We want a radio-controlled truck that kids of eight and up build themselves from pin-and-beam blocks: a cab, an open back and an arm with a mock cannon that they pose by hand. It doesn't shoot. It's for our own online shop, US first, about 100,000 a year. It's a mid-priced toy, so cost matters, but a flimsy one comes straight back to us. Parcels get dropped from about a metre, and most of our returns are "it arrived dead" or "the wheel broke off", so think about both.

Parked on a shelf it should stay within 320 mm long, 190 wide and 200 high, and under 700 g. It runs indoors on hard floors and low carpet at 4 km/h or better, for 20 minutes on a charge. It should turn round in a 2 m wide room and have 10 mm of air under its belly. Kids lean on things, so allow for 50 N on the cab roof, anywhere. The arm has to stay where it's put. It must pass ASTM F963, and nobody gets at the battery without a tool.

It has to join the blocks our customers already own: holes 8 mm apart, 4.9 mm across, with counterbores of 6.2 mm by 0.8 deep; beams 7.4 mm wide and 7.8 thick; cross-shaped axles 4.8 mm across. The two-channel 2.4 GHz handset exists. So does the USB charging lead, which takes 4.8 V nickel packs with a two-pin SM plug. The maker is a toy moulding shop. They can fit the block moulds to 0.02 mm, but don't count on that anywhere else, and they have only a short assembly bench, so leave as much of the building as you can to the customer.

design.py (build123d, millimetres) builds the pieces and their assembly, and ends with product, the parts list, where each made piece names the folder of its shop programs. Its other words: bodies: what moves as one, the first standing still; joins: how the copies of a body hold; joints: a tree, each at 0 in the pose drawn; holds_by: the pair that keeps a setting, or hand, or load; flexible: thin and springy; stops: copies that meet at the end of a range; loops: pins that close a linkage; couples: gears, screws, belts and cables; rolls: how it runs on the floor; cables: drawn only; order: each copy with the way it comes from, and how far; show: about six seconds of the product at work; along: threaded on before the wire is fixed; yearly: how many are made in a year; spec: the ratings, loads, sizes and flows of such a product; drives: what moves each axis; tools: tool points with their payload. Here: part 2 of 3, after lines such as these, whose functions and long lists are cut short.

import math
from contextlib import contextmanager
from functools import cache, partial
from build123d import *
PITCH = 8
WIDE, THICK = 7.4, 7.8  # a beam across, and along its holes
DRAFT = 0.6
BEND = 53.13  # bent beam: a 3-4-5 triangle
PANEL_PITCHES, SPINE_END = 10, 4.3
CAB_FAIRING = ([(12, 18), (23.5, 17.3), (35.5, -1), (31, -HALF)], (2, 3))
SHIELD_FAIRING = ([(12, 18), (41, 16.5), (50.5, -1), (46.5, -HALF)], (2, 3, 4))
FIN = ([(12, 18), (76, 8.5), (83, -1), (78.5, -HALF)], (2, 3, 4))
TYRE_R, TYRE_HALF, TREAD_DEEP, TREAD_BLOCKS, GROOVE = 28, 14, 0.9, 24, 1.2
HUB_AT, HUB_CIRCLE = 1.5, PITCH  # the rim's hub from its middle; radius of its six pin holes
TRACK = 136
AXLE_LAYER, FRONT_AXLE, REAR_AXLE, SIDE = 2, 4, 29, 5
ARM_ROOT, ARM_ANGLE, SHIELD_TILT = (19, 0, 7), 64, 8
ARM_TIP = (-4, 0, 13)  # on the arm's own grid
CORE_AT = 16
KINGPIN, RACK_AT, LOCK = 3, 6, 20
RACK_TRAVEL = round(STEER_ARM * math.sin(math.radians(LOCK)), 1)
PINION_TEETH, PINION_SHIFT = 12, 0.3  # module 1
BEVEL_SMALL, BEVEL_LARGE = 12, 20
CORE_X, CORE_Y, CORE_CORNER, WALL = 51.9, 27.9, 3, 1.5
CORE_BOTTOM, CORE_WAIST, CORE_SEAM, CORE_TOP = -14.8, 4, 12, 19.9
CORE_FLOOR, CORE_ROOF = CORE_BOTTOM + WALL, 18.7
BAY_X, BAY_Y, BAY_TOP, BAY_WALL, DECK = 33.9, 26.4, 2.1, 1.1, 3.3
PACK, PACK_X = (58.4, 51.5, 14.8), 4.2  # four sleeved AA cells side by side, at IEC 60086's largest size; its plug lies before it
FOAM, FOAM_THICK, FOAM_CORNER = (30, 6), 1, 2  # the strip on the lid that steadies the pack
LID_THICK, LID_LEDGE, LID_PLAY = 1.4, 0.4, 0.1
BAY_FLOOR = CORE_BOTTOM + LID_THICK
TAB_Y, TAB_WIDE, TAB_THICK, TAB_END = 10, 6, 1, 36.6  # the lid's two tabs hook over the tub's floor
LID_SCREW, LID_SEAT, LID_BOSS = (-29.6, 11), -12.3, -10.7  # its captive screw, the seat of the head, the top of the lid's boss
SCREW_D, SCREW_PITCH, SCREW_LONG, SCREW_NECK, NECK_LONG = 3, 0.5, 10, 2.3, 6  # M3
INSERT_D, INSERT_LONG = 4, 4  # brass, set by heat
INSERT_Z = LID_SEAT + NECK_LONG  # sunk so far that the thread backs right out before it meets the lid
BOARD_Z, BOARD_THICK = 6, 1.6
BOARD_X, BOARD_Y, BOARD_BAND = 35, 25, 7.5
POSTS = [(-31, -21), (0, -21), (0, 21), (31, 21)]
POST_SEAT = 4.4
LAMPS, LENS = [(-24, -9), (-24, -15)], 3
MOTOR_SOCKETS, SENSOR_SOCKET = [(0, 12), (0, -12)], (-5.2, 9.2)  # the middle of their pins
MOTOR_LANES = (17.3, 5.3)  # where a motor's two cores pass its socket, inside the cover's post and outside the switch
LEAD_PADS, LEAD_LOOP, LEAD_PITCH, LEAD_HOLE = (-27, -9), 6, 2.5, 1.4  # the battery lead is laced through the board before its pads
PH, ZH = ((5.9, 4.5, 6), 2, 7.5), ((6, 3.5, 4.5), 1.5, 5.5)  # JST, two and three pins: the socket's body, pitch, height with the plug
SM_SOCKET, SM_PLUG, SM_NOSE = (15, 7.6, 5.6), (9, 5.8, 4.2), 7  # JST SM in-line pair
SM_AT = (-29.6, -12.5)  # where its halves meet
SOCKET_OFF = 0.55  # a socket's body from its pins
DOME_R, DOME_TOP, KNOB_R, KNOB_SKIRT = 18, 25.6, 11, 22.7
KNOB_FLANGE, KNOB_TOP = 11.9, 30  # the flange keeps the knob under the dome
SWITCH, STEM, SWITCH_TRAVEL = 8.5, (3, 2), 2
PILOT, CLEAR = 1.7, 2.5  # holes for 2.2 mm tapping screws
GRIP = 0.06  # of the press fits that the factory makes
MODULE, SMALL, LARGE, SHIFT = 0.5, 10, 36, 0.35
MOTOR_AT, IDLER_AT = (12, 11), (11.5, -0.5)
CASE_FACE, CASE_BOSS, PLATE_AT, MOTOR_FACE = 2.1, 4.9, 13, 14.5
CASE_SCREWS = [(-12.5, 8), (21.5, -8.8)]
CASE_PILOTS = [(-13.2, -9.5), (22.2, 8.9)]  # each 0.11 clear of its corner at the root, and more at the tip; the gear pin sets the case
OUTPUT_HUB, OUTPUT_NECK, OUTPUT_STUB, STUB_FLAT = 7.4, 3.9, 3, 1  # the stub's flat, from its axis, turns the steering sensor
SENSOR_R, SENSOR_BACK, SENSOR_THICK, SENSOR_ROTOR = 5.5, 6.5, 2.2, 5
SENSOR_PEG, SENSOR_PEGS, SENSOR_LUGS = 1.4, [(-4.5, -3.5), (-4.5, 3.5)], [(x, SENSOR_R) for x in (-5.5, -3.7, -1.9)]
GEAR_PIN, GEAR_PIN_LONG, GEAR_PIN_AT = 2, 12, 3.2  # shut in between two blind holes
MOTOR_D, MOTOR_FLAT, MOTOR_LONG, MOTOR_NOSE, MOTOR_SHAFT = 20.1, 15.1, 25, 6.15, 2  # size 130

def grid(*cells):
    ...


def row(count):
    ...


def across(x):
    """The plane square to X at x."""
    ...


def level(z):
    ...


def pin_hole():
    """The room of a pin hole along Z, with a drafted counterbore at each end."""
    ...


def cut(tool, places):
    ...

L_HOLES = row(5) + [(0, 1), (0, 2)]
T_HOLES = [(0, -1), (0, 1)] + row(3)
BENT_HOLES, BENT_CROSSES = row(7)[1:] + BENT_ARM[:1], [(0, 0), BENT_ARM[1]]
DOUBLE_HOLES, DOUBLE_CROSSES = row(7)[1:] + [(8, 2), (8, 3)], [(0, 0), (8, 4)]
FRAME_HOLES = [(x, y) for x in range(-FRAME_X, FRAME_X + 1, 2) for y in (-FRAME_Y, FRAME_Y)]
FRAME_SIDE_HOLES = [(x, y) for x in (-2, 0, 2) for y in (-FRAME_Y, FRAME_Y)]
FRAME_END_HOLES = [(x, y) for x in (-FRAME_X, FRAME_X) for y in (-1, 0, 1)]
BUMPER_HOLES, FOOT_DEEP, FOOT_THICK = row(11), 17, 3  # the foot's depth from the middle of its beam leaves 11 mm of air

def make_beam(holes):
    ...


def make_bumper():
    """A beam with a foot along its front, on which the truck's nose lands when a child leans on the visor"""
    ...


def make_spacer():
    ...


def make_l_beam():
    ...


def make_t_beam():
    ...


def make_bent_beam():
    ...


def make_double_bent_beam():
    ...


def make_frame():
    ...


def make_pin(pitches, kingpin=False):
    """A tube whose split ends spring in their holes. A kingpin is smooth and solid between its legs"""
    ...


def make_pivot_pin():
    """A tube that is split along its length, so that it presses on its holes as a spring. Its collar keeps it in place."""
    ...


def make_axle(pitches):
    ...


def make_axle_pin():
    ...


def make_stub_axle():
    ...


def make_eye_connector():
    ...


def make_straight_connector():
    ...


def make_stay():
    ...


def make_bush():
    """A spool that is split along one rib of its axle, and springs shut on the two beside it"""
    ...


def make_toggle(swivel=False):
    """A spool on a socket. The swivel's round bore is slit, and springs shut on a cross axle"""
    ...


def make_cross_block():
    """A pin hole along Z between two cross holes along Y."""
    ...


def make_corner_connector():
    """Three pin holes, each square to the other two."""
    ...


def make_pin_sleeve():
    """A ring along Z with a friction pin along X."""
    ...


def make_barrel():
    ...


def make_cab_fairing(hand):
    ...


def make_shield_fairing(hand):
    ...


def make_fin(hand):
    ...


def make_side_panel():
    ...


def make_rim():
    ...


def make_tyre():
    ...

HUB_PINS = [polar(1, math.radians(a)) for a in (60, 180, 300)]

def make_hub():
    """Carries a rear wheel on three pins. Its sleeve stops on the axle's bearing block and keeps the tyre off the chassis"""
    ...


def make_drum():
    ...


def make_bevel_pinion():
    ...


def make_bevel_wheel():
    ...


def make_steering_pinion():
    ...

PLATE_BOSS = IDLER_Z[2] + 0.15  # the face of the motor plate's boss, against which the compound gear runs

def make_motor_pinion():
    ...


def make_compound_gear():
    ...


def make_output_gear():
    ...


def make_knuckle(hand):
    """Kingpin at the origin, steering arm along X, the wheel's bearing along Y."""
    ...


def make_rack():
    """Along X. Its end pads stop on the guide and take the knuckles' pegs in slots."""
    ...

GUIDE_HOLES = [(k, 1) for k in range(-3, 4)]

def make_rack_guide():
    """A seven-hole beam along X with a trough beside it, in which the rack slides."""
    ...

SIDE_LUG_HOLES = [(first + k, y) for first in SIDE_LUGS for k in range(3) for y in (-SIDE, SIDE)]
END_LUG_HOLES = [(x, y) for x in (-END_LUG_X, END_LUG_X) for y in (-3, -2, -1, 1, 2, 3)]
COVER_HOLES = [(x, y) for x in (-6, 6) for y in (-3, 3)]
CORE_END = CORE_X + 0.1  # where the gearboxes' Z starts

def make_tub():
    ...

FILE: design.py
def make_cover():
    board_top = BOARD_Z + BOARD_THICK
    with BuildPart() as cover:
        with BuildSketch(level(CORE_SEAM)):
            RectangleRounded(2 * CORE_X - 0.2, 2 * CORE_Y - 0.2, CORE_CORNER)
        extrude(amount=CORE_TOP - CORE_SEAM, taper=DRAFT)
        fillet(cover.edges().group_by(Axis.Z)[-1], 0.5)
        with BuildSketch(level(CORE_SEAM)) as room:
            Rectangle(2 * (CORE_X - WALL - 0.1), 2 * (CORE_Y - WALL - 0.1))
            with Locations(grid(*COVER_HOLES)):
                Rectangle(WIDE, WIDE, mode=Mode.SUBTRACT)
        extrude(amount=CORE_ROOF - CORE_SEAM, taper=DRAFT, mode=Mode.SUBTRACT)
        cut(pin_hole(), grid(*[(x, y, 2) for x, y in COVER_HOLES]))
        with BuildSketch(level(CORE_ROOF)):  # ribs that lap inside the tub's rim
            with GridLocations(22, 2 * (CORE_Y - WALL - 0.9), 2, 2):
                Rectangle(1.6, 1.4)
        extrude(amount=CORE_SEAM - 1.5 - CORE_ROOF, taper=DRAFT)
        with BuildSketch(level(CORE_ROOF)):
            with GridLocations(22, 2 * (CORE_Y - WALL - 0.3), 2, 2):
                Rectangle(1.6, 1.4)
        extrude(amount=CORE_SEAM - CORE_ROOF, taper=DRAFT)
        with BuildSketch(Plane.XZ):
            with BuildLine():
                ThreePointArc((DOME_R, CORE_TOP), (16, 23.4), (KNOB_R + 1.6, DOME_TOP))
                Polyline((KNOB_R + 1.6, DOME_TOP), (0, DOME_TOP), (0, CORE_TOP), (DOME_R, CORE_TOP))
            make_face()
        revolve(axis=Axis.Z)
        with BuildSketch(Plane.XZ):
            Polygon((0, CORE_ROOF), (DOME_R - 1.2, CORE_ROOF), (DOME_R - 1.6, CORE_TOP), (14.8, 22.5), (12.2, DOME_TOP - 1.4),
                    (KNOB_R + 0.3, DOME_TOP - 1.4), (KNOB_R + 0.25, DOME_TOP), (0, DOME_TOP), align=None)
        revolve(axis=Axis.Z, mode=Mode.SUBTRACT)
        with BuildSketch(level(CORE_ROOF)):
            with Locations(POSTS):
                Circle(2.5)
        extrude(amount=board_top - CORE_ROOF, taper=DRAFT)
        with BuildSketch(level(board_top)):
            with Locations(POSTS):
                Circle(PILOT / 2 + 0.05)
        extrude(amount=CORE_ROOF - board_top - 1, taper=DRAFT, mode=Mode.SUBTRACT)
        with Locations([(x, y, CORE_TOP) for x, y in LAMPS]):
            Cylinder(LENS / 2, 4, mode=Mode.SUBTRACT)
    return cover.part


def make_lid(hole=SCREW_D):
    """Two tabs hold one end, a captive screw the other. The screw's hole is tapped: turned through it once, the screw hangs in it by its neck."""
    tab_low, edge = CORE_FLOOR + LID_PLAY, BAY_X + LID_LEDGE - LID_PLAY
    with BuildPart() as lid:
        with BuildSketch(level(CORE_BOTTOM)):
            RectangleRounded(2 * edge, 2 * (BAY_Y + LID_LEDGE - LID_PLAY), 1.4)
        extrude(amount=LID_THICK, taper=DRAFT)
        with BuildSketch(Plane.XZ.offset(-TAB_Y)):
            Polygon((BAY_X - 2.5, BAY_FLOOR), (edge, BAY_FLOOR - 0.3), (edge, tab_low), (TAB_END - 0.5, tab_low), (TAB_END, tab_low + 0.3),
                    (TAB_END, tab_low + TAB_THICK), (BAY_X - 1.5, tab_low + TAB_THICK), align=None)
        tab = extrude(amount=TAB_WIDE / 2, both=True)
        mirror(tab, Plane.XZ)
        with BuildSketch(level(BAY_FLOOR)):
            with Locations(LID_SCREW):
                Circle(4.1)
        extrude(amount=LID_BOSS - BAY_FLOOR, taper=DRAFT)
        with Locations((*LID_SCREW, CORE_BOTTOM)):
            Cylinder(3.05, 2 * (LID_SEAT - CORE_BOTTOM), mode=Mode.SUBTRACT)
            Cylinder(hole / 2, 10, mode=Mode.SUBTRACT)
    return lid.part


def make_foam():
    with BuildPart() as foam:
        with BuildSketch():
            RectangleRounded(*FOAM, FOAM_CORNER)
        extrude(amount=FOAM_THICK)
    return foam.part


KNOB_STEM = BOARD_Z + BOARD_THICK + SWITCH + SWITCH_TRAVEL + 0.4


def make_knob():
    seat, flange = KNOB_STEM + 3, KNOB_SKIRT + 0.9
    with BuildPart() as knob:
        with BuildSketch(Plane.XZ):
            Polygon((0, KNOB_STEM), (2.9, KNOB_STEM), (3, 25.7), (KNOB_R - 1.3, 25.2), (KNOB_R - 1.2, KNOB_SKIRT), (KNOB_FLANGE, KNOB_SKIRT),
                    (KNOB_FLANGE, flange), (KNOB_R, flange), (KNOB_R - 0.1, DOME_TOP + 1), (3.6, 27.2), (3.4, KNOB_TOP), (2.1, KNOB_TOP),
                    (1.8, seat + 1.3), (0, seat + 1.3), align=None)
        revolve(axis=Axis.Z)
        with BuildSketch(level(KNOB_STEM)):  # the socket for the switch's stem, and its lead-in
            Rectangle(STEM[0] - GRIP, STEM[1] - GRIP)
        extrude(amount=seat - KNOB_STEM, mode=Mode.SUBTRACT)
        with BuildSketch(level(KNOB_STEM)):
            Rectangle(STEM[0] + 0.5, STEM[1] + 0.5)
        extrude(amount=0.5, taper=35, mode=Mode.SUBTRACT)
    return knob.part


def make_lens():
    """A light pipe over a lamp of the board, cemented into the cover."""
    neck = LENS / 2 - 0.04
    with BuildPart() as lens:
        with BuildSketch(Plane.XZ):
            Polygon((0, -10), (1.2, -10), (1.4, -1.8), (neck, -1.5), (neck, 0), (2.8, 0), (2.5, 1.1), (1.5, 1.1), (1.3, 0.6), (0, 0.6), align=None)
        revolve(axis=Axis.Z)
    return lens.part


def case_outline(inset):
    with BuildSketch() as plan:
        with Locations((4.5, -0.3)):
            RectangleRounded(41 - 2 * inset, 24 - 2 * inset, 3.5 - inset)
        with Locations((MOTOR_AT[0], MOTOR_AT[1] - 1)):
            RectangleRounded(12 - 2 * inset, 13 - 2 * inset, 3.5 - inset)
    return plan.sketch


def make_gear_case():
    floor = CASE_FACE + 1.4
    with BuildPart() as case:
        extrude(level(PLATE_AT) * case_outline(0), amount=CASE_FACE - PLATE_AT, taper=DRAFT)
        extrude(level(PLATE_AT) * case_outline(1.3), amount=floor - PLATE_AT, taper=DRAFT, mode=Mode.SUBTRACT)
        with BuildSketch(level(floor)):
            with Locations(CASE_SCREWS):
                Circle(2.7)
        extrude(amount=PLATE_AT - floor, taper=DRAFT)
        with BuildSketch(level(floor)):
            Circle(OUTPUT_HUB / 2 + 1.5)
            with Locations(IDLER_AT):
                Circle(2.4)
        extrude(amount=CASE_BOSS - floor, taper=DRAFT)
        Cylinder(OUTPUT_HUB / 2 + 0.1, 2 * PLATE_AT, mode=Mode.SUBTRACT)
        with Locations((*IDLER_AT, CASE_BOSS)):
            Cylinder(GEAR_PIN / 2 + 0.06, 2 * (CASE_BOSS - GEAR_PIN_AT + 0.1), mode=Mode.SUBTRACT)
        with BuildSketch(level(PLATE_AT)):
            with Locations(CASE_SCREWS):
                Circle(PILOT / 2 + 0.05)
        extrude(amount=floor + 0.5 - PLATE_AT, taper=DRAFT, mode=Mode.SUBTRACT)
    return case.part


def make_motor_plate():
    low, high, pin_top = CORE_FLOOR + 0.1, CORE_ROOF - 0.2, GEAR_PIN_AT + GEAR_PIN_LONG
    with BuildPart() as plate:
        with BuildSketch(level(PLATE_AT)):
            with Locations((0, (low + high) / 2)):
                RectangleRounded(2 * (CORE_Y - 2), high - low, 1.5)
        extrude(amount=MOTOR_FACE - PLATE_AT, taper=DRAFT)
        with BuildSketch(level(MOTOR_FACE)):  # cheeks that cradle the motor
            with Locations(MOTOR_AT):
                Circle(MOTOR_D / 2 + 1.4)
                Circle(MOTOR_D / 2 + 0.05, mode=Mode.SUBTRACT)
                Rectangle(2 * MOTOR_D, MOTOR_FLAT - 7, mode=Mode.INTERSECT)
        extrude(amount=5, taper=DRAFT)
        with BuildSketch(level(PLATE_AT)):  # pilots that enter the case's corners
            with Locations(CASE_PILOTS):
                Circle(1.1)
        extrude(amount=-1.5, taper=3)
        with BuildSketch(level(MOTOR_FACE)):
            with Locations(IDLER_AT):
                Circle(2.2)
        extrude(amount=pin_top + 1.1 - MOTOR_FACE, taper=DRAFT)
        with BuildSketch(level(PLATE_AT)):  # thrust boss: it holds the compound gear's side, with its gate, off the plate
            with Locations(IDLER_AT):
                Circle(2.2)
        extrude(amount=PLATE_BOSS - PLATE_AT, taper=DRAFT)
        with Locations((*IDLER_AT, PLATE_AT)):
            Cylinder((GEAR_PIN - GRIP) / 2, 2 * (pin_top - PLATE_AT), mode=Mode.SUBTRACT)
        for place, diameter in ([(MOTOR_AT, MOTOR_NOSE - GRIP), ((0, 0), OUTPUT_STUB + 0.2)] + [(p, CLEAR) for p in CASE_SCREWS]
                                + [(p, SENSOR_PEG - GRIP) for p in SENSOR_PEGS]):
            with Locations((*place, PLATE_AT)):
                Cylinder(diameter / 2, 4, mode=Mode.SUBTRACT)
    return plate.part


BOARD_OUTLINE = [(-BOARD_X, -BOARD_Y), (BOARD_BAND, -BOARD_Y), (BOARD_BAND, 0), (BOARD_X, 0),
                 (BOARD_X, BOARD_Y), (-BOARD_BAND, BOARD_Y), (-BOARD_BAND, 0), (-BOARD_X, 0)]
BOARD_CORNER, BOARD_HOLE = 1, 2.7
LEAD_HOLES = [(LEAD_PADS[0] - LEAD_LOOP, LEAD_PADS[1] + core * LEAD_PITCH / 2) for core in (1, -1)]


def make_board():
    with BuildPart() as board:
        with BuildSketch() as plan:
            Polygon(*BOARD_OUTLINE, align=None)
            fillet(plan.vertices(), BOARD_CORNER)
            with Locations(POSTS):
                Circle(BOARD_HOLE / 2, mode=Mode.SUBTRACT)
            with Locations(LEAD_HOLES):
                Circle(LEAD_HOLE / 2, mode=Mode.SUBTRACT)
        extrude(amount=BOARD_THICK)
    return board.part


# ======== Bought parts
# The pins of switch and sockets, and their holes in the bare board, are left undrawn
MOTOR_TAGS = [(-6.5, 3), (6.5, 3)]


def make_motor():
    """Front face on Z = 0, the can toward +Z."""
    with BuildPart() as motor:
        with BuildSketch():
            Circle(MOTOR_D / 2)
            Rectangle(MOTOR_D, MOTOR_FLAT, mode=Mode.INTERSECT)
        extrude(amount=MOTOR_LONG)
        Cylinder(MOTOR_NOSE / 2, 3.2)
        with Locations((0, 0, MOTOR_LONG)):
            Cylinder(4, 4)
            with Locations(MOTOR_TAGS):
                Box(0.4, 2, 3)
        Cylinder(MOTOR_SHAFT / 2 + 0.02, 2 * MOTOR_LONG, mode=Mode.SUBTRACT)
        with Locations((0, 0, MOTOR_LONG / 2)):
            Cylinder(6.5, 14.4, mode=Mode.SUBTRACT)
    return motor.part


def make_rotor():
    with BuildPart() as rotor:
        with BuildSketch(level(-9.5)):
            Circle(MOTOR_SHAFT / 2)
        extrude(amount=9.3 + MOTOR_LONG)
        with Locations((0, 0, MOTOR_LONG / 2)):
            Cylinder(6.2, 14.2)
    return rotor.part


def make_pack():
    with BuildPart() as pack:
        with BuildSketch(Plane.XZ):
            SlotOverall(PACK[0], PACK[2])
        extrude(amount=PACK[1] / 2, both=True)
    return pack.part


def make_switch():
    with BuildPart() as body:
        Box(SWITCH, SWITCH, SWITCH, align=(Align.CENTER, Align.CENTER, Align.MIN))
        with BuildSketch(level(SWITCH - 2 - SWITCH_TRAVEL)):
            Rectangle(5.1, 5.1)
        extrude(amount=1 + SWITCH_TRAVEL, mode=Mode.SUBTRACT)
        with Locations((0, 0, SWITCH)):
            Box(STEM[0] + 0.1, STEM[1] + 0.1, 3, mode=Mode.SUBTRACT)
    return body.part


def make_plunger():
    with BuildPart() as plunger:
        with BuildSketch(level(SWITCH - 2)):
            Rectangle(5, 5)
        extrude(amount=1)
        with BuildSketch(level(SWITCH - 1)):
            Rectangle(*STEM)
        extrude(amount=SWITCH_TRAVEL + 4.4)
    return plunger.part


def keyed(body, more):
    """The plug's section, with the rib that lets it in one way round only."""
    with BuildSketch() as plan:
        with Locations((0, -SOCKET_OFF)):
            Rectangle(body[0] - 1.1 + more, body[1] - 1.5 + more)
        with Locations((0, body[1] / 2 - 0.65 - SOCKET_OFF)):
            Rectangle(1.6 + more, 0.6 + more)
    return plan.sketch


def make_socket(series):
    body = series[0]
    with BuildPart() as socket:
        with Locations((0, -SOCKET_OFF)):
            Box(*body, align=(Align.CENTER, Align.CENTER, Align.MIN))
        extrude(level(1.5) * keyed(body, 0), amount=body[2], mode=Mode.SUBTRACT)
    return socket.part


def make_plug(series):
    body, _, top = series
    with BuildPart() as plug:
        extrude(level(1.5) * keyed(body, 0.04), amount=body[2] - 1.5)
        with BuildSketch(level(body[2])):
            with Locations((0, -SOCKET_OFF)):
                Rectangle(body[0], body[1] - 0.4)
        extrude(amount=top - body[2])
    return plug.part


def sm_nose(more):
    """The in-line plug's section, keyed by a rib."""
    with BuildSketch() as section:
        Rectangle(SM_PLUG[1] + more, SM_PLUG[2] - 1 + more)
        with Locations((1.5, 0.5 - SM_PLUG[2] / 2)):
            Rectangle(1.2 + more, 1 + more)
    return section.sketch


def make_inline_socket():
    """Its mouth lies on X = 0, its leads leave toward +X; the plug's latch hooks behind the ramp on its top."""
    top = SM_SOCKET[2] / 2
    with BuildPart() as socket:
        Box(*SM_SOCKET, align=(Align.MIN, Align.CENTER, Align.CENTER))
        extrude(across(0) * sm_nose(0.1), amount=SM_NOSE + 0.1, mode=Mode.SUBTRACT)
        with BuildSketch(Plane.XZ):
            Polygon((1.5, top), (3.5, top), (3.5, top + 0.6), (3, top + 0.6), align=None)
        extrude(amount=1.5, both=True)
    return socket.part


def make_inline_plug():
    """A thumb on the tail of its latch lifts the hook."""
    back, top = SM_PLUG[2] / 2, SM_SOCKET[2] / 2
    with BuildPart() as plug:
        Box(*SM_PLUG, align=(Align.MAX, Align.CENTER, Align.CENTER))
        extrude(across(0) * sm_nose(0), amount=SM_NOSE)
        with BuildSketch(Plane.XZ):
            Polygon((-3, back), (-2, back), (-2, top + 0.7), (3.55, top + 0.7), (3.55, top + 0.1), (4.2, top + 0.1), (5.4, top + 1), (5.4, top + 1.5),
                    (-8, top + 1.5), (-8, top + 0.7), (-3, top + 0.7), align=None)
        extrude(amount=1.8, both=True)
    return plug.part


def make_sensor():
    """Lies on the motor plate round the output gear's stub, on two pegs."""
    with BuildPart() as sensor:
        with BuildSketch():
            Circle(SENSOR_R)
            Rectangle(SENSOR_BACK, 2 * SENSOR_R, align=(Align.MAX, Align.CENTER))
        extrude(amount=SENSOR_THICK)
        with BuildSketch():
            with Locations(SENSOR_PEGS):
                Circle(SENSOR_PEG / 2)
        extrude(amount=-1.4)
        with Locations([(x, y, SENSOR_THICK / 2) for x, y in SENSOR_LUGS]):
            Box(0.9, 3, 0.3)
        add(sensor_rotor(0.05), mode=Mode.SUBTRACT)
    return sensor.part


def sensor_rotor(more):
    with BuildPart() as rotor:
        with Locations((0, 0, SENSOR_THICK / 2)):
            Cylinder(SENSOR_ROTOR / 2 + more, SENSOR_THICK - 0.1 + 2 * more)
            Cylinder(SENSOR_ROTOR / 2 + 0.8 + more, 0.8 + 2 * more)
    return rotor.part


def make_sensor_rotor():
    with BuildPart() as rotor:
        add(sensor_rotor(0))
        with BuildSketch():
            Circle(OUTPUT_STUB / 2 + 0.02)
            with Locations((STUB_FLAT + 0.02, 0)):
                Rectangle(OUTPUT_STUB, OUTPUT_STUB, align=(Align.MIN, Align.CENTER), mode=Mode.SUBTRACT)
        extrude(amount=SENSOR_THICK, mode=Mode.SUBTRACT)
    return rotor.part


def make_captive_screw():
    """Pan head, with a plain neck that slides in the lid."""
    neck, thread = SCREW_NECK / 2, SCREW_D / 2
    with BuildPart() as screw:
        with BuildSketch(Plane.XZ):
            Polygon((0, -SCREW_LONG), (thread - 0.35, -SCREW_LONG), (thread, 0.35 - SCREW_LONG), (thread, -NECK_LONG), (neck, -NECK_LONG), (neck, 0),
                    (2.8, 0), (2.8, 1.1), (1.6, 2.4), (0, 2.4), align=None)
        revolve(axis=Axis.Z)
        with Locations((0, 0, 2.4)):
            Box(3, 0.7, 3, mode=Mode.SUBTRACT)
            Box(0.7, 3, 3, mode=Mode.SUBTRACT)
    return screw.part


def make_insert():
    with BuildPart() as insert:
        with BuildSketch():
            Circle(INSERT_D / 2)
            Circle(SCREW_D / 2, mode=Mode.SUBTRACT)
        extrude(amount=-INSERT_LONG)
    return insert.part


def make_screw(length):
    """Pan-head tapping screw 2.2."""
    with BuildPart() as screw:
        with BuildSketch(Plane.XZ):
            Polygon((0, -length), (0.2, -length), (1.1, 1.76 - length), (1.1, 0), (2.1, 0), (2.1, 1.06), (1.4, 1.83), (0, 1.83), align=None)
        revolve(axis=Axis.Z)
        with Locations((0, 0, 1.83)):
            Box(2.2, 0.5, 1.9, mode=Mode.SUBTRACT)
            Box(0.5, 2.2, 1.9, mode=Mode.SUBTRACT)
    return screw.part


def make_gear_pin():
    with BuildPart() as pin:
        Cylinder(GEAR_PIN / 2, GEAR_PIN_LONG, align=(Align.CENTER, Align.CENTER, Align.MIN))
        chamfer(pin.edges().filter_by(GeomType.CIRCLE), 0.2)
    return pin.part


# ======== The kit: each shape with its maker, its material, its pin holes and its cross holes (in pitches)
ABS, POM = "ABS", "acetal (POM)"
HANDS = {-1: "left", 1: "right"}
SHAPES = {
    **{f"beam {n}": (partial(make_beam, n), ABS, row(n), []) for n in (2, 3, 5, 7, 9, 11, 13, 15)},
    "spacer": (make_spacer, ABS, row(1), []),
    "bumper": (make_bumper, ABS, BUMPER_HOLES, []),
    "L beam": (make_l_beam, ABS, L_HOLES, []),
    "T beam": (make_t_beam, ABS, T_HOLES, []),
    "bent beam": (make_bent_beam, ABS, BENT_HOLES, BENT_CROSSES),
    "double bent beam": (make_double_bent_beam, ABS, DOUBLE_HOLES, DOUBLE_CROSSES),
    "frame": (make_frame, ABS, FRAME_HOLES + FRAME_SIDE_HOLES + FRAME_END_HOLES, []),
    "pin": (partial(make_pin, 2), POM, [], []),
    "long pin": (partial(make_pin, 3), POM, [], []),
    "kingpin": (partial(make_pin, 3, kingpin=True), POM, [], []),
    "pivot pin": (make_pivot_pin, POM, [], []),
    "axle pin": (make_axle_pin, POM, [], []),
    **{f"axle {n}": (partial(make_axle, n), POM, [], []) for n in (2, 3, 4, 6, 7, 16)},
    "stub axle": (make_stub_axle, POM, [], []),
    "bush": (make_bush, POM, [], []),
    "eye connector": (make_eye_connector, ABS, row(1), [(1, 0)]),
    "straight connector": (make_straight_connector, ABS, row(1), [(-1, 0), (1, 0)]),
    "stay": (make_stay, ABS, row(1), []),
    "toggle": (make_toggle, ABS, [], row(2)),
    "swivel": (partial(make_toggle, True), POM, [], [(1, 0)]),
    "cross block": (make_cross_block, ABS, row(1), [(-1, 0), (1, 0)]),
    "corner connector": (make_corner_connector, ABS, [(0, 0), (1, 0), (0, 1)], []),
    "pin sleeve": (make_pin_sleeve, POM, row(1), []),
    "barrel": (make_barrel, ABS, [], row(1)),
    "drum": (make_drum, ABS, [], row(1)),
    "side panel": (make_side_panel, ABS, [(1, 2), (PANEL_PITCHES - 1, 2)], []),
    **{f"{hand} {name}": (partial(maker, hand), ABS, [(0, -side), (1, -2 * side), (0, 0, 1)] + [(k, 0, 1) for k in shape[1]], [])
       for side, hand in HANDS.items()
       for name, maker, shape in (("cab fairing", make_cab_fairing, CAB_FAIRING), ("shield fairing", make_shield_fairing, SHIELD_FAIRING), ("fin", make_fin, FIN))},
    "rim": (make_rim, ABS, [(*pin, HUB_AT / PITCH) for pin in HUB_PINS], []),
    "tyre": (make_tyre, "rubber NR", [], []),
    "hub": (make_hub, POM, HUB_PINS, row(1)),
    "bevel pinion": (make_bevel_pinion, POM, [], [(0, 0, 2)]),
    "bevel wheel": (make_bevel_wheel, "PA6", [], []),
    "steering pinion": (make_steering_pinion, POM, [], row(1)),
    **{f"{hand} knuckle": (partial(make_knuckle, hand), "PA6", [], []) for hand in HANDS.values()},
    "rack": (make_rack, "PA6", [], []),
    "rack guide": (make_rack_guide, ABS, GUIDE_HOLES, []),
    "tub": (make_tub, ABS, SIDE_LUG_HOLES + [(x, y, 1) for x, y in END_LUG_HOLES], []),
    "cover": (make_cover, ABS, [], []),
    "battery lid": (make_lid, ABS, [], []),
    "knob": (make_knob, ABS, [], []),
    "lens": (make_lens, "PC", [], []),
    "gear case": (make_gear_case, "PA6", [], []),
    "motor plate": (make_motor_plate, "PA6", [], []),
    "motor pinion": (make_motor_pinion, POM, [], []),
    "compound gear": (make_compound_gear, "PA6", [], []),
    "output gear": (make_output_gear, POM, [], [(0, 0, 0.5)]),
}
# how each pitch of a fastener holds in the hole round it
FASTENERS = {"pin": ["snap", "snap"], "long pin": ["snap", "press", "snap"], "kingpin": ["snap", None, "snap"], "axle pin": ["snap", "cross"],
             "pivot pin": ["clamp"], **{f"axle {n}": ["cross"] * n for n in (2, 3, 4, 6, 7, 16)}}
COLOURS = {"Red": "#ea3f2a", "Black": "#1d1d20", "White": "#f1f1ee", "Grey": "#bcbcc0", "Dark": "#4e4d52", "Blue": "#3580d8", "Orange": "#f5791f"}
SPRINGY = ("pivot pin", "pin sleeve", "swivel", "bush", "kingpin")  # thin-walled and split
# each motor at 4.8 V: rpm when running, rated and stalled torque in N m, stalled current in A
VOLTS, MOTORS = 4.8, {"steering": (6000, 0.0013, 0.0038, 0.8), "drive": (10200, 0.0015, 0.006, 2)}
MOTOR_NAMES = {use: f"130 brushed motor {VOLTS} V, {amps} A stalled, with knurled shaft, 100 nF capacitor and thermal cut-out" for use, (*_, amps) in MOTORS.items()}
PACK_NAME = "Ni-MH battery pack 4.8 V 1000 mAh, four AA cells, with resettable fuse and keyed plug"
SENSOR_NAME = "hollow-shaft rotary position sensor 10k, 333 degrees, 11 x 12 x 2.2, 3 mm D hole"
SWITCH_NAME = "latching push switch 8.5 x 8.5, six pins, 30 V 0.1 A"
OTHERS = {
    "Board": (make_board, {"folder": "board", "material": "FR4", "finish": "green"}),
    "Foam strip": (make_foam, {"folder": "foam_strip", "material": "foam", "finish": "black foam"}),
    **{f"{use.title()} motor": (make_motor, {"bought": name, "material": "steel", "finish": "zinc steel", "grams": 12}) for use, name in MOTOR_NAMES.items()},
    **{f"{use.title()} rotor": (make_rotor, {"bought": name, "material": "steel", "finish": "steel", "grams": 6}) for use, name in MOTOR_NAMES.items()},
    "Battery pack": (make_pack, {"bought": PACK_NAME, "material": "steel", "finish": "#2f9e55 plastic", "grams": 85}),
    "Switch": (make_switch, {"bought": SWITCH_NAME, "material": "PA6", "finish": "black plastic", "grams": 0.7}),
    "Switch plunger": (make_plunger, {"bought": SWITCH_NAME, "material": POM, "finish": "white plastic", "grams": 0.1}),
    "Motor socket": (partial(make_socket, PH), {"bought": "JST PH socket B2B-PH-K, 2 A", "material": "PA6", "finish": "white plastic", "grams": 0.15}),
    "Motor plug": (partial(make_plug, PH), {"bought": "JST PH plug PHR-2, 2 A", "material": "PA6", "finish": "white plastic", "grams": 0.1}),
    "Steering sensor": (make_sensor, {"bought": SENSOR_NAME, "material": "PA6", "finish": "black plastic", "grams": 0.3}),
    "Sensor rotor": (make_sensor_rotor, {"bought": SENSOR_NAME, "material": "PA6", "finish": "white plastic", "grams": 0.05}),
    "Sensor socket": (partial(make_socket, ZH), {"bought": "JST ZH socket B3B-ZR, 1 A", "material": "PA6", "finish": "white plastic", "grams": 0.1}),
    "Sensor plug": (partial(make_plug, ZH), {"bought": "JST ZH plug ZHR-3, 1 A", "material": "PA6", "finish": "white plastic", "grams": 0.05}),
    "Battery socket": (make_inline_socket, {"bought": "JST SM in-line socket SMR-02V-B, 3 A", "material": "PA6", "finish": "black plastic", "grams": 0.6}),
    "Battery plug": (make_inline_plug, {"bought": "JST SM in-line plug SMP-02V-BC, 3 A, keyed and latched", "material": "PA6", "finish": "black plastic", "grams": 0.4}),
    "Lid screw": (make_captive_screw, {"bought": "captive pan head screw M3 x 10, neck 2.3 x 6", "material": "steel", "finish": "zinc steel", "grams": 0.8,
                                       "threads": [{"male": True, "d": SCREW_D, "pitch": SCREW_PITCH, "from": [0, 0, -NECK_LONG], "to": [0, 0, -SCREW_LONG]}]}),
    "Lid insert": (make_insert, {"bought": "INSERT M3x4"}),
    "Gear pin": (make_gear_pin, {"bought": "ISO2338 2x12"}),
    "Short screw": (partial(make_screw, 6.5), {"bought": "TAPPING 2.2x6.5"}),
    "Long screw": (partial(make_screw, 9.5), {"bought": "TAPPING 2.2x9.5"}),
}


def shape_of(name):
    """A block's name is its colour and its shape."""
    return name.partition(" ")[2]


# ======== The building instructions
REAR, FRONT, UP, DOWN, RIGHT, LEFT = (Vector(v) for v in ((1, 0, 0), (-1, 0, 0), (0, 0, 1), (0, 0, -1), (0, 1, 0), (0, -1, 0)))
SIDES = [(-1, LEFT), (1, RIGHT)]  # the sign of y, and the way out
CAR = Pos(0, 0, TYRE_R - AXLE_LAYER * PITCH)
CORE = CAR * Pos(*grid((CORE_AT, 0, AXLE_LAYER)))
ARM = CAR * Pos(*grid(ARM_ROOT)) * Rot(0, ARM_ANGLE - 90, 0)  # its z runs up the arm
SHIELD = ARM * Pos(0, 0, PITCH) * Rot(0, SHIELD_TILT, 0)
GEARBOXES = {name: CORE * Rot(0, 0, turn) * across(-CORE_END).location for name, turn in (("steering", 0), ("drive", 180))}
PLACES, BODIES, JOINS, ORDER = {}, {}, [], []
open_steps, tyres = [ORDER], {}


def point(on, *mm):
    return [round(v, 3) for v in (on * Pos(*mm)).position]


def spot(cell, on=CAR):
    return point(on, *grid(cell)[0])


def way(on, direction):
    return [round(v, 5) for v in (on * Pos(direction)).position - on.position]


def coming(source, on, travel):
    """Where a step comes from: a direction, or several straight moves from its place outward."""
    if isinstance(source, list):
        return {"path": [way(on, move) for move in source]}
    return {"from": way(on, source), "travel": travel} if source else {}


def record(name, place, body):
    PLACES.setdefault(name, []).append(place)
    copy = f"{name}-{len(PLACES[name])}"
    BODIES.setdefault(body, []).append(copy)
    return copy


def fit(name, places, source=None, on=CORE, body="chassis", travel=60):
    """One step of the order: copies of a piece at these places."""
    copies = [record(name, on * place, body) for place in places]
    open_steps[-1].append({"put": list(copies), **coming(source, on, travel)})
    return copies


def put(name, cells, along, source=None, holes=None, leg=None, on=CAR, body="chassis", travel=60):
    """Blocks on the grid: their X points along, and their Z along holes or their Y along leg."""
    z = along.cross(leg) if leg else holes or (UP if abs(along.Z) < 0.5 else RIGHT)
    cells = cells if isinstance(cells, list) else [cells]
    return fit(name, [Plane(at, along, z).location for at in grid(*cells)], source, on, body, travel)


def pins(name, cells, along, source=None, **where):
    """Pins whose first pitch sits in what is there already, unless they come from another side."""
    return put(name, cells, along, source or along, **where)


@contextmanager
def group(name, source, on=CAR, travel=90):
    """Steps that are built aside and then put in as one."""
    steps = []
    open_steps.append(steps)
    yield
    open_steps.pop()
    open_steps[-1] += [{"group": name, "steps": steps}, {"put": ["@" + name], **coming(source, on, travel)}]


def join(how, first, second):
    JOINS.extend([a, b, how] for a, b in zip(first, second))


def on_wheel(side, x):
    """Where a wheel's pieces lie, Z outward, and the body that they turn with."""
    place = CAR * Plane((x * PITCH, side * TRACK / 2, AXLE_LAYER * PITCH), REAR, RIGHT * side).location
    return dict(on=place, body="rear axle" if x == REAR_AXLE else f"{HANDS[side]} wheel")


def put_wheel(side, x):
    """A rim with its tyre, pushed on from outside."""
    with group(f"{HANDS[side]} wheel at {x}", RIGHT * side):
        rim = fit("Red rim", [Pos()], **on_wheel(side, x))
        tyres[side, x] = fit("Black tyre", [Pos()], UP, **on_wheel(side, x))
    join("press", tyres[side, x], rim)  # it is stretched over a flange and grips the seat behind it
    return rim


def meshing(turn, teeth, centre, mate_teeth, mate_centre):
    """The turn of a gear that meshes with one that stands at this turn."""
    line = math.degrees(math.atan2(mate_centre[1] - centre[1], mate_centre[0] - centre[0]))
    return line + 180 + 180 / mate_teeth + (line - turn) * teeth / mate_teeth


# ---- The core, built at the factory
tub = fit("Dark tub", [Pos()])
join("press", fit("Lid insert", [Pos(*LID_SCREW, INSERT_Z) * Rot(180, 0, 0)], DOWN), tub)
idler_turn = meshing(0, LARGE, (0, 0), SMALL, IDLER_AT)
rotor_turn = meshing(idler_turn, LARGE, IDLER_AT, SMALL, MOTOR_AT)

for use, box in GEARBOXES.items():
    with group(f"{use} gearbox", UP):
        plate = fit("Dark motor plate", [Pos()], on=box)
        motor = fit(f"{use.title()} motor", [Pos(*MOTOR_AT, MOTOR_FACE)], UP, box)
        rotor = [record(f"{use.title()} rotor", box * Pos(*MOTOR_AT, MOTOR_FACE), f"{use} rotor")]
        open_steps[-1][-1]["put"] = motor + rotor
        join("press", motor, plate)
        join("press", rotor, fit("White motor pinion", [Pos(*MOTOR_AT) * Rot(0, 0, rotor_turn)], DOWN, box, f"{use} rotor"))
        join("press", fit("Gear pin", [Pos(*IDLER_AT, GEAR_PIN_AT)], DOWN, box), plate)
        fit("White compound gear", [Pos(*IDLER_AT) * Rot(0, 0, idler_turn)], DOWN, box, f"{use} idler")
        fit("Orange output gear", [Pos()], DOWN, box, f"{use} shaft")
        fit("Dark gear case", [Pos()], DOWN, box)
        fit("Short screw", [Pos(*p, MOTOR_FACE) for p in CASE_SCREWS], UP, box)
        if use == "steering":  # the sensor makes this gearbox a servo
            sensor = fit("Steering sensor", [Pos(0, 0, MOTOR_FACE)], UP, box)
            open_steps[-1][-1]["put"] = sensor + [record("Sensor rotor", box * Pos(0, 0, MOTOR_FACE), "steering shaft")]
            join("press", sensor, plate)
BOARD_TOP = BOARD_Z + BOARD_THICK
socket_places = [Pos(*p, BOARD_TOP) * Rot(0, 0, 90) for p in [SENSOR_SOCKET, *MOTOR_SOCKETS]]
with group("receiver", UP):
    board = fit("Board", [Pos(0, 0, BOARD_Z)])
    sockets = fit("Sensor socket", socket_places[:1], UP) + fit("Motor socket", socket_places[1:], UP)
    switch = fit("Switch", [Pos(0, 0, BOARD_TOP)], UP)
    plunger = [record("Switch plunger", CORE * Pos(0, 0, BOARD_TOP), "knob")]
    open_steps[-1][-1]["put"] = switch + plunger
    join("solder", sockets + switch, board * 4)
join("press", fit("Sensor plug", socket_places[:1], UP) + fit("Motor plug", socket_places[1:], UP), sockets)
join("press", plunger, fit("Orange knob", [Pos()], UP, body="knob"))
cover = fit("Dark cover", [Pos()], UP)
join("glue", fit("Orange lens", [Pos(*p, CORE_TOP) for p in LAMPS], UP), cover * 2)
fit("Long screw", [Pos(*p, POST_SEAT) * Rot(180, 0, 0) for p in POSTS], DOWN)
PACK_Z = BAY_TOP - PACK[2] / 2
INLINE = Pos(*SM_AT, BAY_FLOOR + SM_SOCKET[2] / 2) * Rot(0, 0, 90)
with group("battery plug", DOWN):  # joined outside the bay, on its leads
    inline_socket = fit("Battery socket", [INLINE])
    join("snap", fit("Battery plug", [INLINE], LEFT), inline_socket)
fit("Battery pack", [Pos(PACK_X, 0, PACK_Z)], DOWN)
with group("battery lid", [Vector(-4, 0, -1), DOWN * 30]):  # its tabs go in first, then it swings shut
    lid = fit("Dark battery lid", [Pos()])
    join("glue", fit("Foam strip", [Pos(PACK_X, 0, BAY_FLOOR)], UP), lid)
ORDER[-1]["turn"] = {"at": point(CORE, BAY_X + LID_LEDGE, 0, CORE_BOTTOM), "axis": list(LEFT), "angle": 15}
fit("Lid screw", [Pos(*LID_SCREW, LID_SEAT) * Rot(180, 0, 0)], DOWN)
join("rests", inline_socket, lid)

# ---- Lower rails and steps
for s, out in SIDES:
    y = s * SIDE
    pins("Blue long pin", (19, y, 1), UP, DOWN)
    pins("Black pin", (21, y, 2), DOWN)
    put("Red beam 15", (17, y, 1), REAR, DOWN)
    pins("Blue long pin", [(x, y, 1) for x in (18, 28, 30)], UP)
    pins("Black pin", [(x, y, 1) for x in (17, 23, 26, 31)], UP)
    put("Grey T beam", (17, y, 2), out, UP)
    put("Black beam 7", (22, y, 2), REAR, UP)
    put("Black beam 2", (30, y, 2), REAR, UP)
    pins("Black pin", [(13, y, 2), (15, y, 2)], UP)
    put("Black beam 9", (11, y, 3), REAR, UP)
    pins("Black pin", [(11, y, 3), (12, y, 3)], DOWN)
    put("Grey T beam", (11, y, 2), out, DOWN)
    pins("Black pin", [(11, s * 7, 2), (17, s * 7, 2)], DOWN)
    put("Grey beam 9", (10, s * 7, 1), REAR, DOWN)

# ---- Rear axle
apex = (REAR_AXLE, 0, AXLE_LAYER)
put("Grey axle 7", (22, 0, AXLE_LAYER), REAR, REAR, body="drive shaft")
put("Dark frame", apex, REAR, REAR)
put("Dark bevel pinion", apex, RIGHT, [REAR * 18, UP * 40], FRONT, body="drive shaft")
for s, out in SIDES:
    pins("Black pin", [(x, s * 2, 2) for x in (26, 28, 30)], UP)
    put("Red L beam", (28, s * 2, 3), out, UP, leg=FRONT)
    put("Black beam 5", (30, s * 2, 3), out, UP)
    pins("Blue axle pin", [(28, s * 6, 3), (30, s * 6, 3)], DOWN)
    put("Black cross block", (REAR_AXLE, s * 6, AXLE_LAYER), REAR, DOWN, out)
driven = put("Dark bevel wheel", apex, REAR, [RIGHT * 0.1 + REAR * 6, UP * 40], RIGHT, body="rear axle")
bush = put("Grey bush", (REAR_AXLE, -1, AXLE_LAYER), REAR, UP, body="rear axle")
rear_axle = put("Black axle 16", (REAR_AXLE, -7.5, AXLE_LAYER), RIGHT, LEFT, body="rear axle", travel=140)
join("press", rear_axle, driven)
join("clamp", bush, rear_axle)

# ---- Front frame and steering shaft
pins("Blue long pin", [(9, y, 2) for y in (-3, -1, 1, 3)], UP, DOWN)
put("Grey frame", (7, 0, 2), RIGHT, DOWN)
put("Dark steering pinion", (RACK_AT, 0, AXLE_LAYER), DOWN, UP, REAR, body="steering shaft")
bush = put("Grey bush", (8, 0, AXLE_LAYER), RIGHT, UP, body="steering shaft")
join("clamp", bush, put("Black axle 6", (5, 0, AXLE_LAYER), REAR, FRONT, body="steering shaft"))
pins("Blue long pin", [(5, -1, 1), (5, 1, 1)], UP, DOWN)
put("Black beam 7", (5, -3, 3), RIGHT, UP)
pins("Blue long pin", [(5, -3, 3), (5, 3, 3)], UP)
for s, out in SIDES:
    put("Red L beam", (9, s, 4), FRONT, UP, leg=out)
    put("Black beam 2", (5, s * 3, 4), REAR, UP)
    pins("Black pin", [(5, s, 4), (6, s, 4), (6, s * 3, 4)], UP)
put("Black beam 11", (5, -SIDE, 5), RIGHT, UP)
put("Black beam 11", (6, -SIDE, 5), RIGHT, UP)

# ---- Front side beams, knuckles with their wheels, and bumper
for s, out in SIDES:
    y, hand = s * SIDE, HANDS[s]
    pins("Blue long pin", (5, y, 5), DOWN)
    pins("Black pin", (6, y, 5), DOWN)
    put("Red beam 7", (0, y, 4), REAR, DOWN)
    pins("Black pin", (2, y, 4), DOWN)
    put("Red double bent beam", (6, y, 3), FRONT, DOWN, leg=-out)
    pins("Grey kingpin", (KINGPIN, y, 3), DOWN)
    pins("Blue long pin", (0, y, 3), DOWN)
    put("Grey spacer", (0, y, 2), REAR, DOWN)
    with group(f"{hand} knuckle", DOWN):
        put(f"Grey {hand} knuckle", (KINGPIN, y, AXLE_LAYER), REAR, body=f"{hand} knuckle")
        stub = put("White stub axle", (FRONT_AXLE, y, AXLE_LAYER), out, -out, body=f"{hand} wheel")
        join("press", stub, put_wheel(s, FRONT_AXLE))  # while a thumb can still back the axle's head
    put("Grey L beam", (FRONT_AXLE, y, 1), FRONT, DOWN, leg=-out)
    pins("Black pin", (FRONT_AXLE, s * 3, 1), UP)
put("Grey beam 7", (FRONT_AXLE, -3, 2), RIGHT, UP)  # ties the kingpins' feet together, so that each is held at both ends
pins("Black pin", [(5, -3, 2), (5, 3, 2)], DOWN)
RACK = CAR * Pos(*grid((RACK_AT, 0, 1)))
with group("steering rack", DOWN):
    put("Grey rack guide", (0, 0, 0), RIGHT, on=RACK)
    put("Grey rack", (0, 0, 0), RIGHT, UP, on=RACK, body="rack")
pins("Blue long pin", [(-2, y, 4) for y in (-3, -2, 2, 3)], DOWN, UP)
put("Red beam 7", (-2, -3, 4), RIGHT, UP)
put("Black bumper", (-2, -SIDE, 2), RIGHT, DOWN)

# ---- Deck frame, upper rails, hoop, posts and side panels
pins("Grey long pin", [(23, -1, 3), (23, 1, 3)], UP)
put("Black beam 7", (23, -3, 4), RIGHT, UP)
put("Grey frame", (21, 0, 5), RIGHT, UP)
for s, out in SIDES:
    pins("Blue axle pin", (27, s * 2, 3), UP)
    put("White toggle", (27, s * 2, 5), DOWN, UP, REAR)
    pins("Blue axle pin", (27, s * 3, 5), -out, out)
    put("Red beam 5", (25, s * 3, 5), REAR, out, out)
    pins("Blue axle pin", (25, s * 3, 5), out)
    pins("Black pin", [(x, s * 3, 5) for x in (20, 22, 28)], out)
    put("Grey beam 15", (10, s * 4, 5), REAR, out, out)
    put("Black double bent beam", (25, s * 4, 5), REAR, out, leg=UP)
    pins("Black pin", [(x, s * 4, 5) for x in (11, 19, 23, 24, 26, 29)], out)
    put("Red beam 13", (21, s * 5, 5), REAR, out, out)
    pins("Black pin", [(31, s * 5, 5), (33, s * 5, 5)], out)
    put("Red L beam", (33, s * 6, 5), UP, out, leg=FRONT)
    put("Red side panel", (15 + s * PANEL_PITCHES / 2, s * 5, 3), REAR * -s, out, out)
with group("hoop bar", UP):
    put("White axle 3", (33, -1, 9), RIGHT)
    for s, out in SIDES:
        put("White straight connector", (33, s * 2, 9), out, out)
for s, out in SIDES:
    put("Red axle 2", (33, s * 3, 9), out, out)

# ---- Cab sides and lamps
for s, out in SIDES:
    y = s * SIDE
    pins("Blue long pin", [(1, y, 4), (3, y, 4)], UP)
    put("Black beam 5", (0, y, 5), REAR, UP)
    put("Grey frame", (3, y, 8), REAR, UP, LEFT)
    pins("Black pin", [(0, y, 7), (0, y, 9)], FRONT)
    put("Black L beam", (-1, y, 5), UP, FRONT, leg=-out)
    pins("Blue axle pin", [(-1, y, 5), (-1, s * 3, 5)], FRONT)
    put("White cross block", (-2, s * 4, 5), out, FRONT)
    pins("Black pin", [(6, y, 7), (6, y, 9)], REAR)
    put("Black beam 3", (7, y, 7), UP, REAR, REAR)
    pins("Black pin", [(0, y, 10), (2, y, 10)], out)
    with group(f"{HANDS[s]} door", out):
        put(f"Red {HANDS[s]} cab fairing", (1, s * 6, 8), REAR, holes=out)
        pins("Black pin", (1, s * 6, 9), FRONT)
        put("Black corner connector", (0, s * 6, 10), FRONT, FRONT, leg=DOWN)
    pins("Black pin", [(1, y, 10), (3, y, 10)], UP)

# ---- Roof
slope = Vector(-math.cos(math.radians(BEND)), 0, -math.sin(math.radians(BEND)))
visor = lambda y, k=1: (k * slope.X, y, 11 + k * slope.Z)
with group("roof", UP):
    put("Black beam 7", (0, 0, 11), REAR, holes=RIGHT)
    pins("Blue long pin", [(0, -1, 11), (4, -1, 11)], RIGHT, LEFT)
    put("Red bent beam", (6, -1, 11), FRONT, LEFT, leg=DOWN)
    pins("Black long pin", visor(-1), RIGHT)
    put("White beam 2", visor(0), slope, RIGHT, RIGHT)
    put("Red bent beam", (6, 1, 11), FRONT, RIGHT, leg=DOWN)
    for s, out in SIDES:
        pins("Blue long pin", [(2, s, 11), (5, s, 11)], out)
        put("White beam 5", (2, s * 2, 11), REAR, out, out)
        with group(f"{HANDS[s]} roof edge", out):
            put("Black bent beam", (6, s * 3, 11), FRONT, leg=DOWN)
            pins("Black pin", visor(s * 3), -out)
            put("White beam 2", visor(s * 2), slope, -out, out)
        pins("Blue axle pin", [(1, s * 3, 11), (3, s * 3, 11)], out)
        put("White eye connector", [(1, s * 5, 11), (3, s * 5, 11)], -out, out)
    put("Black axle 7", visor(-3, 2), RIGHT, LEFT, slope, travel=70)

# ---- Arm, shield and cannon
pins("Blue axle pin", [(19, -3, 5), (19, 3, 5)], UP)
arm, shield, cannon = dict(on=ARM, body="arm"), dict(on=SHIELD, body="shield"), dict(on=ARM, body="cannon")
tip_x, _, tip_z = ARM_TIP
arm_beams, pivots, sleeves = {}, {}, {}
with group("arm", UP):
    put("Black beam 5", (-6, 0, 0), REAR, holes=RIGHT, **shield)
    pins("Black long pin", [(-3, -1, 0), (-5, -1, 0)], RIGHT, LEFT, **shield)
    for s, out in SIDES:
        put(f"Red {HANDS[s]} shield fairing", (-1, s, -1), FRONT, out, UP, **shield)
        pins("Black long pin", (-1, s, 0), REAR, **shield)
        sleeves[s] = put("Dark pin sleeve", (0, s, 0), out, REAR, REAR, **shield)
    put("Dark beam 3", (1, -1, 0), RIGHT, REAR, REAR, **shield)
    for s, out in SIDES:
        with group(f"{HANDS[s]} arm side", out):
            arm_beams[s] = put("Red beam 11", (0, s * 2, -1), UP, holes=out, **arm)
            pins("Black pin", [(0, s * 2, 6), (0, s * 2, 9)], -out, **arm)
            put("Red double bent beam", (0, s, 5), UP, -out, leg=FRONT, **arm)
            pins("Black pin", [(0, s * 2, z) for z in (3, 7, 8)], out, **arm)
            put(f"Red {HANDS[s]} fin", (-1, s * 3, 4), UP, out, REAR, **arm)
            put("Black stay", (0, s * 3, 3), DOWN, out, out, **arm)
        pivots[s] = pins("Black pivot pin", (19, s * 3, 7), -out, out)
        put("Black eye connector", (19, s * 3, 7), DOWN, out, out)
    swivel = put("Grey swivel", ARM_TIP, FRONT, FRONT, UP, **cannon)
    trunnion = put("White axle 3", (tip_x, -1, tip_z), RIGHT, LEFT, **arm)
    put("Black axle 4", (tip_x - 1, 0, tip_z), FRONT, FRONT, **cannon)
    put("Black drum", (tip_x - 2, 0, tip_z), RIGHT, FRONT, FRONT, **cannon)
    put("Dark barrel", (tip_x - 3, 0, tip_z), FRONT, FRONT, **cannon)

# ---- Rear wheels
for s, out in SIDES:
    wheel = on_wheel(s, REAR_AXLE)
    join("press", fit("Dark hub", [Pos(0, 0, HUB_AT - PITCH)], UP, **wheel), rear_axle)
    pins("Grey pin", [(*pin, HUB_AT / PITCH - 1) for pin in HUB_PINS], UP, **wheel)
    put_wheel(s, REAR_AXLE)


def pinned():
    """The joins of the pins and axles: each pitch of one holds in the block whose hole lies there."""
    body_of = {copy: body for body, members in BODIES.items() for copy in members}
    blocks = [(f"{name}-{k}", shape_of(name), place) for name in PLACES if name not in OTHERS for k, place in enumerate(PLACES[name], 1)]
    key = lambda place, cell: tuple(round(v + 0.013, 1) for v in spot(cell, place))
    pin_holes, cross_holes = ({key(place, cell): copy for copy, shape, place in blocks for cell in SHAPES[shape][k]} for k in (2, 3))
    found = []
    for copy, shape, place in blocks:
        for k, how in enumerate(FASTENERS.get(shape, [])):
            host = how and (cross_holes if how == "cross" else pin_holes).get(key(place, (k, 0)))
            if host and body_of[host] == body_of[copy]:
                found.append([copy, host, "press" if how == "cross" else how])
    return found


@cache
def solid(maker):
    return maker()


def copies(name):
    piece = solid(OTHERS[name][0] if name in OTHERS else SHAPES[shape_of(name)][0])
    return [place * piece for place in PLACES[name]]


if __name__ == "__main__":
    assembly = Compound(children=[
        *copies("Dark tub"),  # Dark tub
        *copies("Dark motor plate"),  # Dark motor plate
        *copies("Steering motor"),  # Steering motor
        *copies("Steering rotor"),  # Steering rotor
        *copies("White motor pinion"),  # White motor pinion
        *copies("Gear pin"),  # Gear pin
        *copies("White compound gear"),  # White compound gear
        *copies("Orange output gear"),  # Orange output gear
        *copies("Dark gear case"),  # Dark gear case
        *copies("Short screw"),  # Short screw
        *copies("Drive motor"),  # Drive motor
        *copies("Drive rotor"),  # Drive rotor
        *copies("Board"),  # Board
        *copies("Battery socket"),  # Battery socket
        *copies("Motor socket"),  # Motor socket
        *copies("Switch"),  # Switch
        *copies("Switch plunger"),  # Switch plunger
        *copies("Motor plug"),  # Motor plug
        *copies("Steering sensor"),  # Steering sensor
        *copies("Sensor rotor"),  # Sensor rotor
        *copies("Sensor socket"),  # Sensor socket
        *copies("Sensor plug"),  # Sensor plug
        *copies("Orange knob"),  # Orange knob
        *copies("Dark cover"),  # Dark cover
        *copies("Orange lens"),  # Orange lens
        *copies("Long screw"),  # Long screw
        *copies("Battery plug"),  # Battery plug
        *copies("Battery pack"),  # Battery pack
        *copies("Dark battery lid"),  # Dark battery lid
        *copies("Foam strip"),  # Foam strip
        *copies("Lid screw"),  # Lid screw
        *copies("Lid insert"),  # Lid insert
        *copies("Blue long pin"),  # Blue long pin
        *copies("Black pin"),  # Black pin
        *copies("Red beam 15"),  # Red beam 15
        *copies("Grey T beam"),  # Grey T beam
        *copies("Black beam 7"),  # Black beam 7
        *copies("Black beam 2"),  # Black beam 2
        *copies("Black beam 9"),  # Black beam 9
        *copies("Grey beam 9"),  # Grey beam 9
        *copies("Grey axle 7"),  # Grey axle 7
        *copies("Dark frame"),  # Dark frame
        *copies("Dark bevel pinion"),  # Dark bevel pinion
        *copies("Red L beam"),  # Red L beam
        *copies("Black beam 5"),  # Black beam 5
        *copies("Blue axle pin"),  # Blue axle pin
        *copies("Black cross block"),  # Black cross block
        *copies("Dark bevel wheel"),  # Dark bevel wheel
        *copies("Grey bush"),  # Grey bush
        *copies("Black axle 16"),  # Black axle 16
        *copies("Grey frame"),  # Grey frame
        *copies("Dark steering pinion"),  # Dark steering pinion
        *copies("Black axle 6"),  # Black axle 6
        *copies("Black beam 11"),  # Black beam 11
        *copies("Red beam 7"),  # Red beam 7
        *copies("Red double bent beam"),  # Red double bent beam
        *copies("Grey kingpin"),  # Grey kingpin
        *copies("Grey spacer"),  # Grey spacer
        *copies("Grey left knuckle"),  # Grey left knuckle
        *copies("White stub axle"),  # White stub axle
        *copies("Grey L beam"),  # Grey L beam
        *copies("Grey beam 7"),  # Grey beam 7
        *copies("Grey right knuckle"),  # Grey right knuckle
        *copies("Grey rack guide"),  # Grey rack guide
        *copies("Grey rack"),  # Grey rack
        *copies("Black bumper"),  # Black bumper
        *copies("Grey long pin"),  # Grey long pin
        *copies("White toggle"),  # White toggle
        *copies("Red beam 5"),  # Red beam 5
        *copies("Grey beam 15"),  # Grey beam 15
        *copies("Black double bent beam"),  # Black double bent beam
        *copies("Red beam 13"),  # Red beam 13
        *copies("Red side panel"),  # Red side panel
        *copies("White axle 3"),  # White axle 3
        *copies("White straight connector"),  # White straight connector
        *copies("Red axle 2"),  # Red axle 2
        *copies("Black L beam"),  # Black L beam
        *copies("White cross block"),  # White cross block
        *copies("Black beam 3"),  # Black beam 3
        *copies("Red left cab fairing"),  # Red left cab fairing
        *copies("Black corner connector"),  # Black corner connector
        *copies("Red right cab fairing"),  # Red right cab fairing
        *copies("Red bent beam"),  # Red bent beam
        *copies("Black long pin"),  # Black long pin
        *copies("White beam 2"),  # White beam 2
        *copies("White beam 5"),  # White beam 5
        *copies("Black bent beam"),  # Black bent beam
        *copies("White eye connector"),  # White eye connector
        *copies("Black axle 7"),  # Black axle 7
        *copies("Red left shield fairing"),  # Red left shield fairing
        *copies("Dark pin sleeve"),  # Dark pin sleeve
        *copies("Red right shield fairing"),  # Red right shield fairing
        *copies("Dark beam 3"),  # Dark beam 3
        *copies("Red beam 11"),  # Red beam 11
        *copies("Red left fin"),  # Red left fin
        *copies("Black stay"),  # Black stay
        *copies("Black pivot pin"),  # Black pivot pin
        *copies("Black eye connector"),  # Black eye connector
        *copies("Red right fin"),  # Red right fin
        *copies("Grey swivel"),  # Grey swivel
        *copies("Black axle 4"),  # Black axle 4
        *copies("Black drum"),  # Black drum
        *copies("Dark barrel"),  # Dark barrel
        *copies("Red rim"),  # Red rim
        *copies("Black tyre"),  # Black tyre
        *copies("Dark hub"),  # Dark hub
        *copies("Grey pin"),  # Grey pin
    ])


def hinge(name, on, at, axis, **more):
    return {"name": name, "type": "hinge", "on": on, "moves": name, "at": at, "axis": list(axis), **more}


def lead(*stations, d=1):
    return {"d": d, "through": [["chassis", point(CORE, *at), list(heading)] for at, heading in stations]}


def motor_leads(end):
    """Two cores from a motor's plug to its tags, in a loop that lets the plug lift out of its socket; end is -1 in front and 1 behind."""
    tag_x, top, turn, bend, leads = CORE_END - MOTOR_FACE - MOTOR_LONG - 1.5, BOARD_TOP + PH[2], -end, LEAD_LOOP / 2, []
    for core, lane, colour in zip((1, -1), MOTOR_LANES, ("red plastic", "black plastic")):
        pole, tag_y = MOTOR_AT[0] + core * PH[1] / 2, MOTOR_AT[0] + core * MOTOR_TAGS[1][0]
        leads.append({**lead(((0, turn * pole, top), UP), ((turn * bend, turn * pole, top + bend), (turn, 0, 0)),
                             ((turn * LEAD_LOOP, turn * (pole + lane) / 2, top), (0, turn * core * 0.8, -1)), ((turn * bend, turn * lane, top - bend), (end, 0, 0)),
                             ((end * tag_x, turn * tag_y, MOTOR_AT[1] + MOTOR_TAGS[1][1]), (end, 0, 0))), "finish": colour})
    return leads


def battery_leads():
    """The board's lead and the pack's lie folded above their in-line plug, which lifts 35 mm out of the bay."""
    (x, y), (plug_x, mouth), leads = LEAD_PADS, SM_AT, []
    front, back, low = mouth - SM_PLUG[0], mouth + SM_SOCKET[0], INLINE.position.Z
    high, top = low + LEAD_LOOP, low + 2 * LEAD_LOOP
    for (hole_x, hole_y), core, colour in zip(LEAD_HOLES, (1, -1), ("red plastic", "black plastic")):
        pole, lane = plug_x + core * LEAD_PITCH / 2, 0.6 * core
        to_socket = lead(((x, hole_y, BOARD_TOP), UP), ((x - LEAD_LOOP / 2, hole_y, BOARD_TOP + LEAD_LOOP / 2), FRONT), ((hole_x, hole_y, BOARD_TOP), DOWN),
                         ((hole_x, hole_y, BOARD_Z - 1.4), DOWN), ((hole_x + 0.7 + lane, y - 5, top - 0.1), LEFT), ((hole_x + 0.7 + lane, y - 11, top - 0.1), LEFT),
                         ((hole_x + 0.7 + lane, y - 14, low + 1.5 * LEAD_LOOP), DOWN), ((hole_x + 0.7 + lane, y - 11, high), RIGHT), ((hole_x + 0.7 + lane, back, high), RIGHT),
                         (((hole_x + 0.7 + lane + pole) / 2, back + LEAD_LOOP / 2, low + LEAD_LOOP / 2), DOWN), ((pole, back, low), LEFT))
        to_pack = lead(((pole, front, low), LEFT), ((pole, front - LEAD_LOOP / 2, low + LEAD_LOOP / 2), UP), ((plug_x + 0.6 + lane, front, high), RIGHT),
                       ((plug_x + 0.6 + lane, -4 - core, high), RIGHT), ((PACK_X - PACK[0] / 2, -lane * 3, high), REAR))
        leads += [{**to_socket, "finish": colour}, {**to_pack, "finish": colour}]
    return leads


def sensor_leads():
    """Three cores from the steering sensor's lugs, over the board and past the switch, to its plug."""
    lug_x, (x, y), (_, pitch, top) = MOTOR_FACE + SENSOR_THICK / 2 - CORE_END, SENSOR_SOCKET, ZH
    plug, bend, leads = BOARD_TOP + top, 2.5, []
    for k, ((lug_y, lug_z), colour) in enumerate(zip(SENSOR_LUGS, ("black plastic", "white plastic", "red plastic"))):
        pin, lane = y + (k - 1) * pitch, x - 0.9 * k
        leads.append({**lead(((lug_x, lug_y, lug_z + 1.5), UP), ((lug_x, lug_y, plug), UP), ((lug_x + bend, lug_y, plug + bend), REAR),
                             ((lane - 3, lug_y, plug + bend), REAR), ((lane, lug_y + 3, plug + bend), RIGHT),
                             ((lane, pin - bend, plug + bend), RIGHT), ((x, pin, plug), DOWN), d=0.8), "finish": colour})
    return leads


GEARING, EFFICIENCY = (LARGE / SMALL) ** 2, 0.75
FINAL_DRIVE = BEVEL_LARGE / BEVEL_SMALL
RACK_RATE = math.radians(PINION_TEETH / 2)  # mm for each degree of the pinion
PINION_LOCK = round(RACK_TRAVEL / RACK_RATE, 1)
ARM_RANGE, SHIELD_RANGE, CANNON_RANGE = [-8.5, 104.5], [-11, 1.5], [-110, 122]
ARM_RAISED = 50  # frees the shield and the knob under it


def drive(joint, use, ratio):
    rpm, rated, stalled, _ = MOTORS[use]
    return {"joint": joint, "by": [f"{use.title()} motor-1", f"{use.title()} rotor-1"], "rated": round(rated * ratio * EFFICIENCY, 3),
            "peak": round(stalled * ratio * EFFICIENCY, 3), "speed": round(rpm * 6 / ratio)}


product = {
    "name": "Radio-controlled building-block truck with cannon arm",
    "yearly": 100000,
    "pieces": {name: OTHERS[name][1] if name in OTHERS else
               {"folder": shape_of(name).lower().replace(" ", "_"), "material": SHAPES[shape_of(name)][1],
                "finish": "black rubber" if name == "Black tyre" else COLOURS[name.split()[0]] + " plastic",
                **({"flexible": True} if shape_of(name) in SPRINGY else {})} for name in PLACES},
    "bodies": BODIES,
    "joins": JOINS + pinned(),
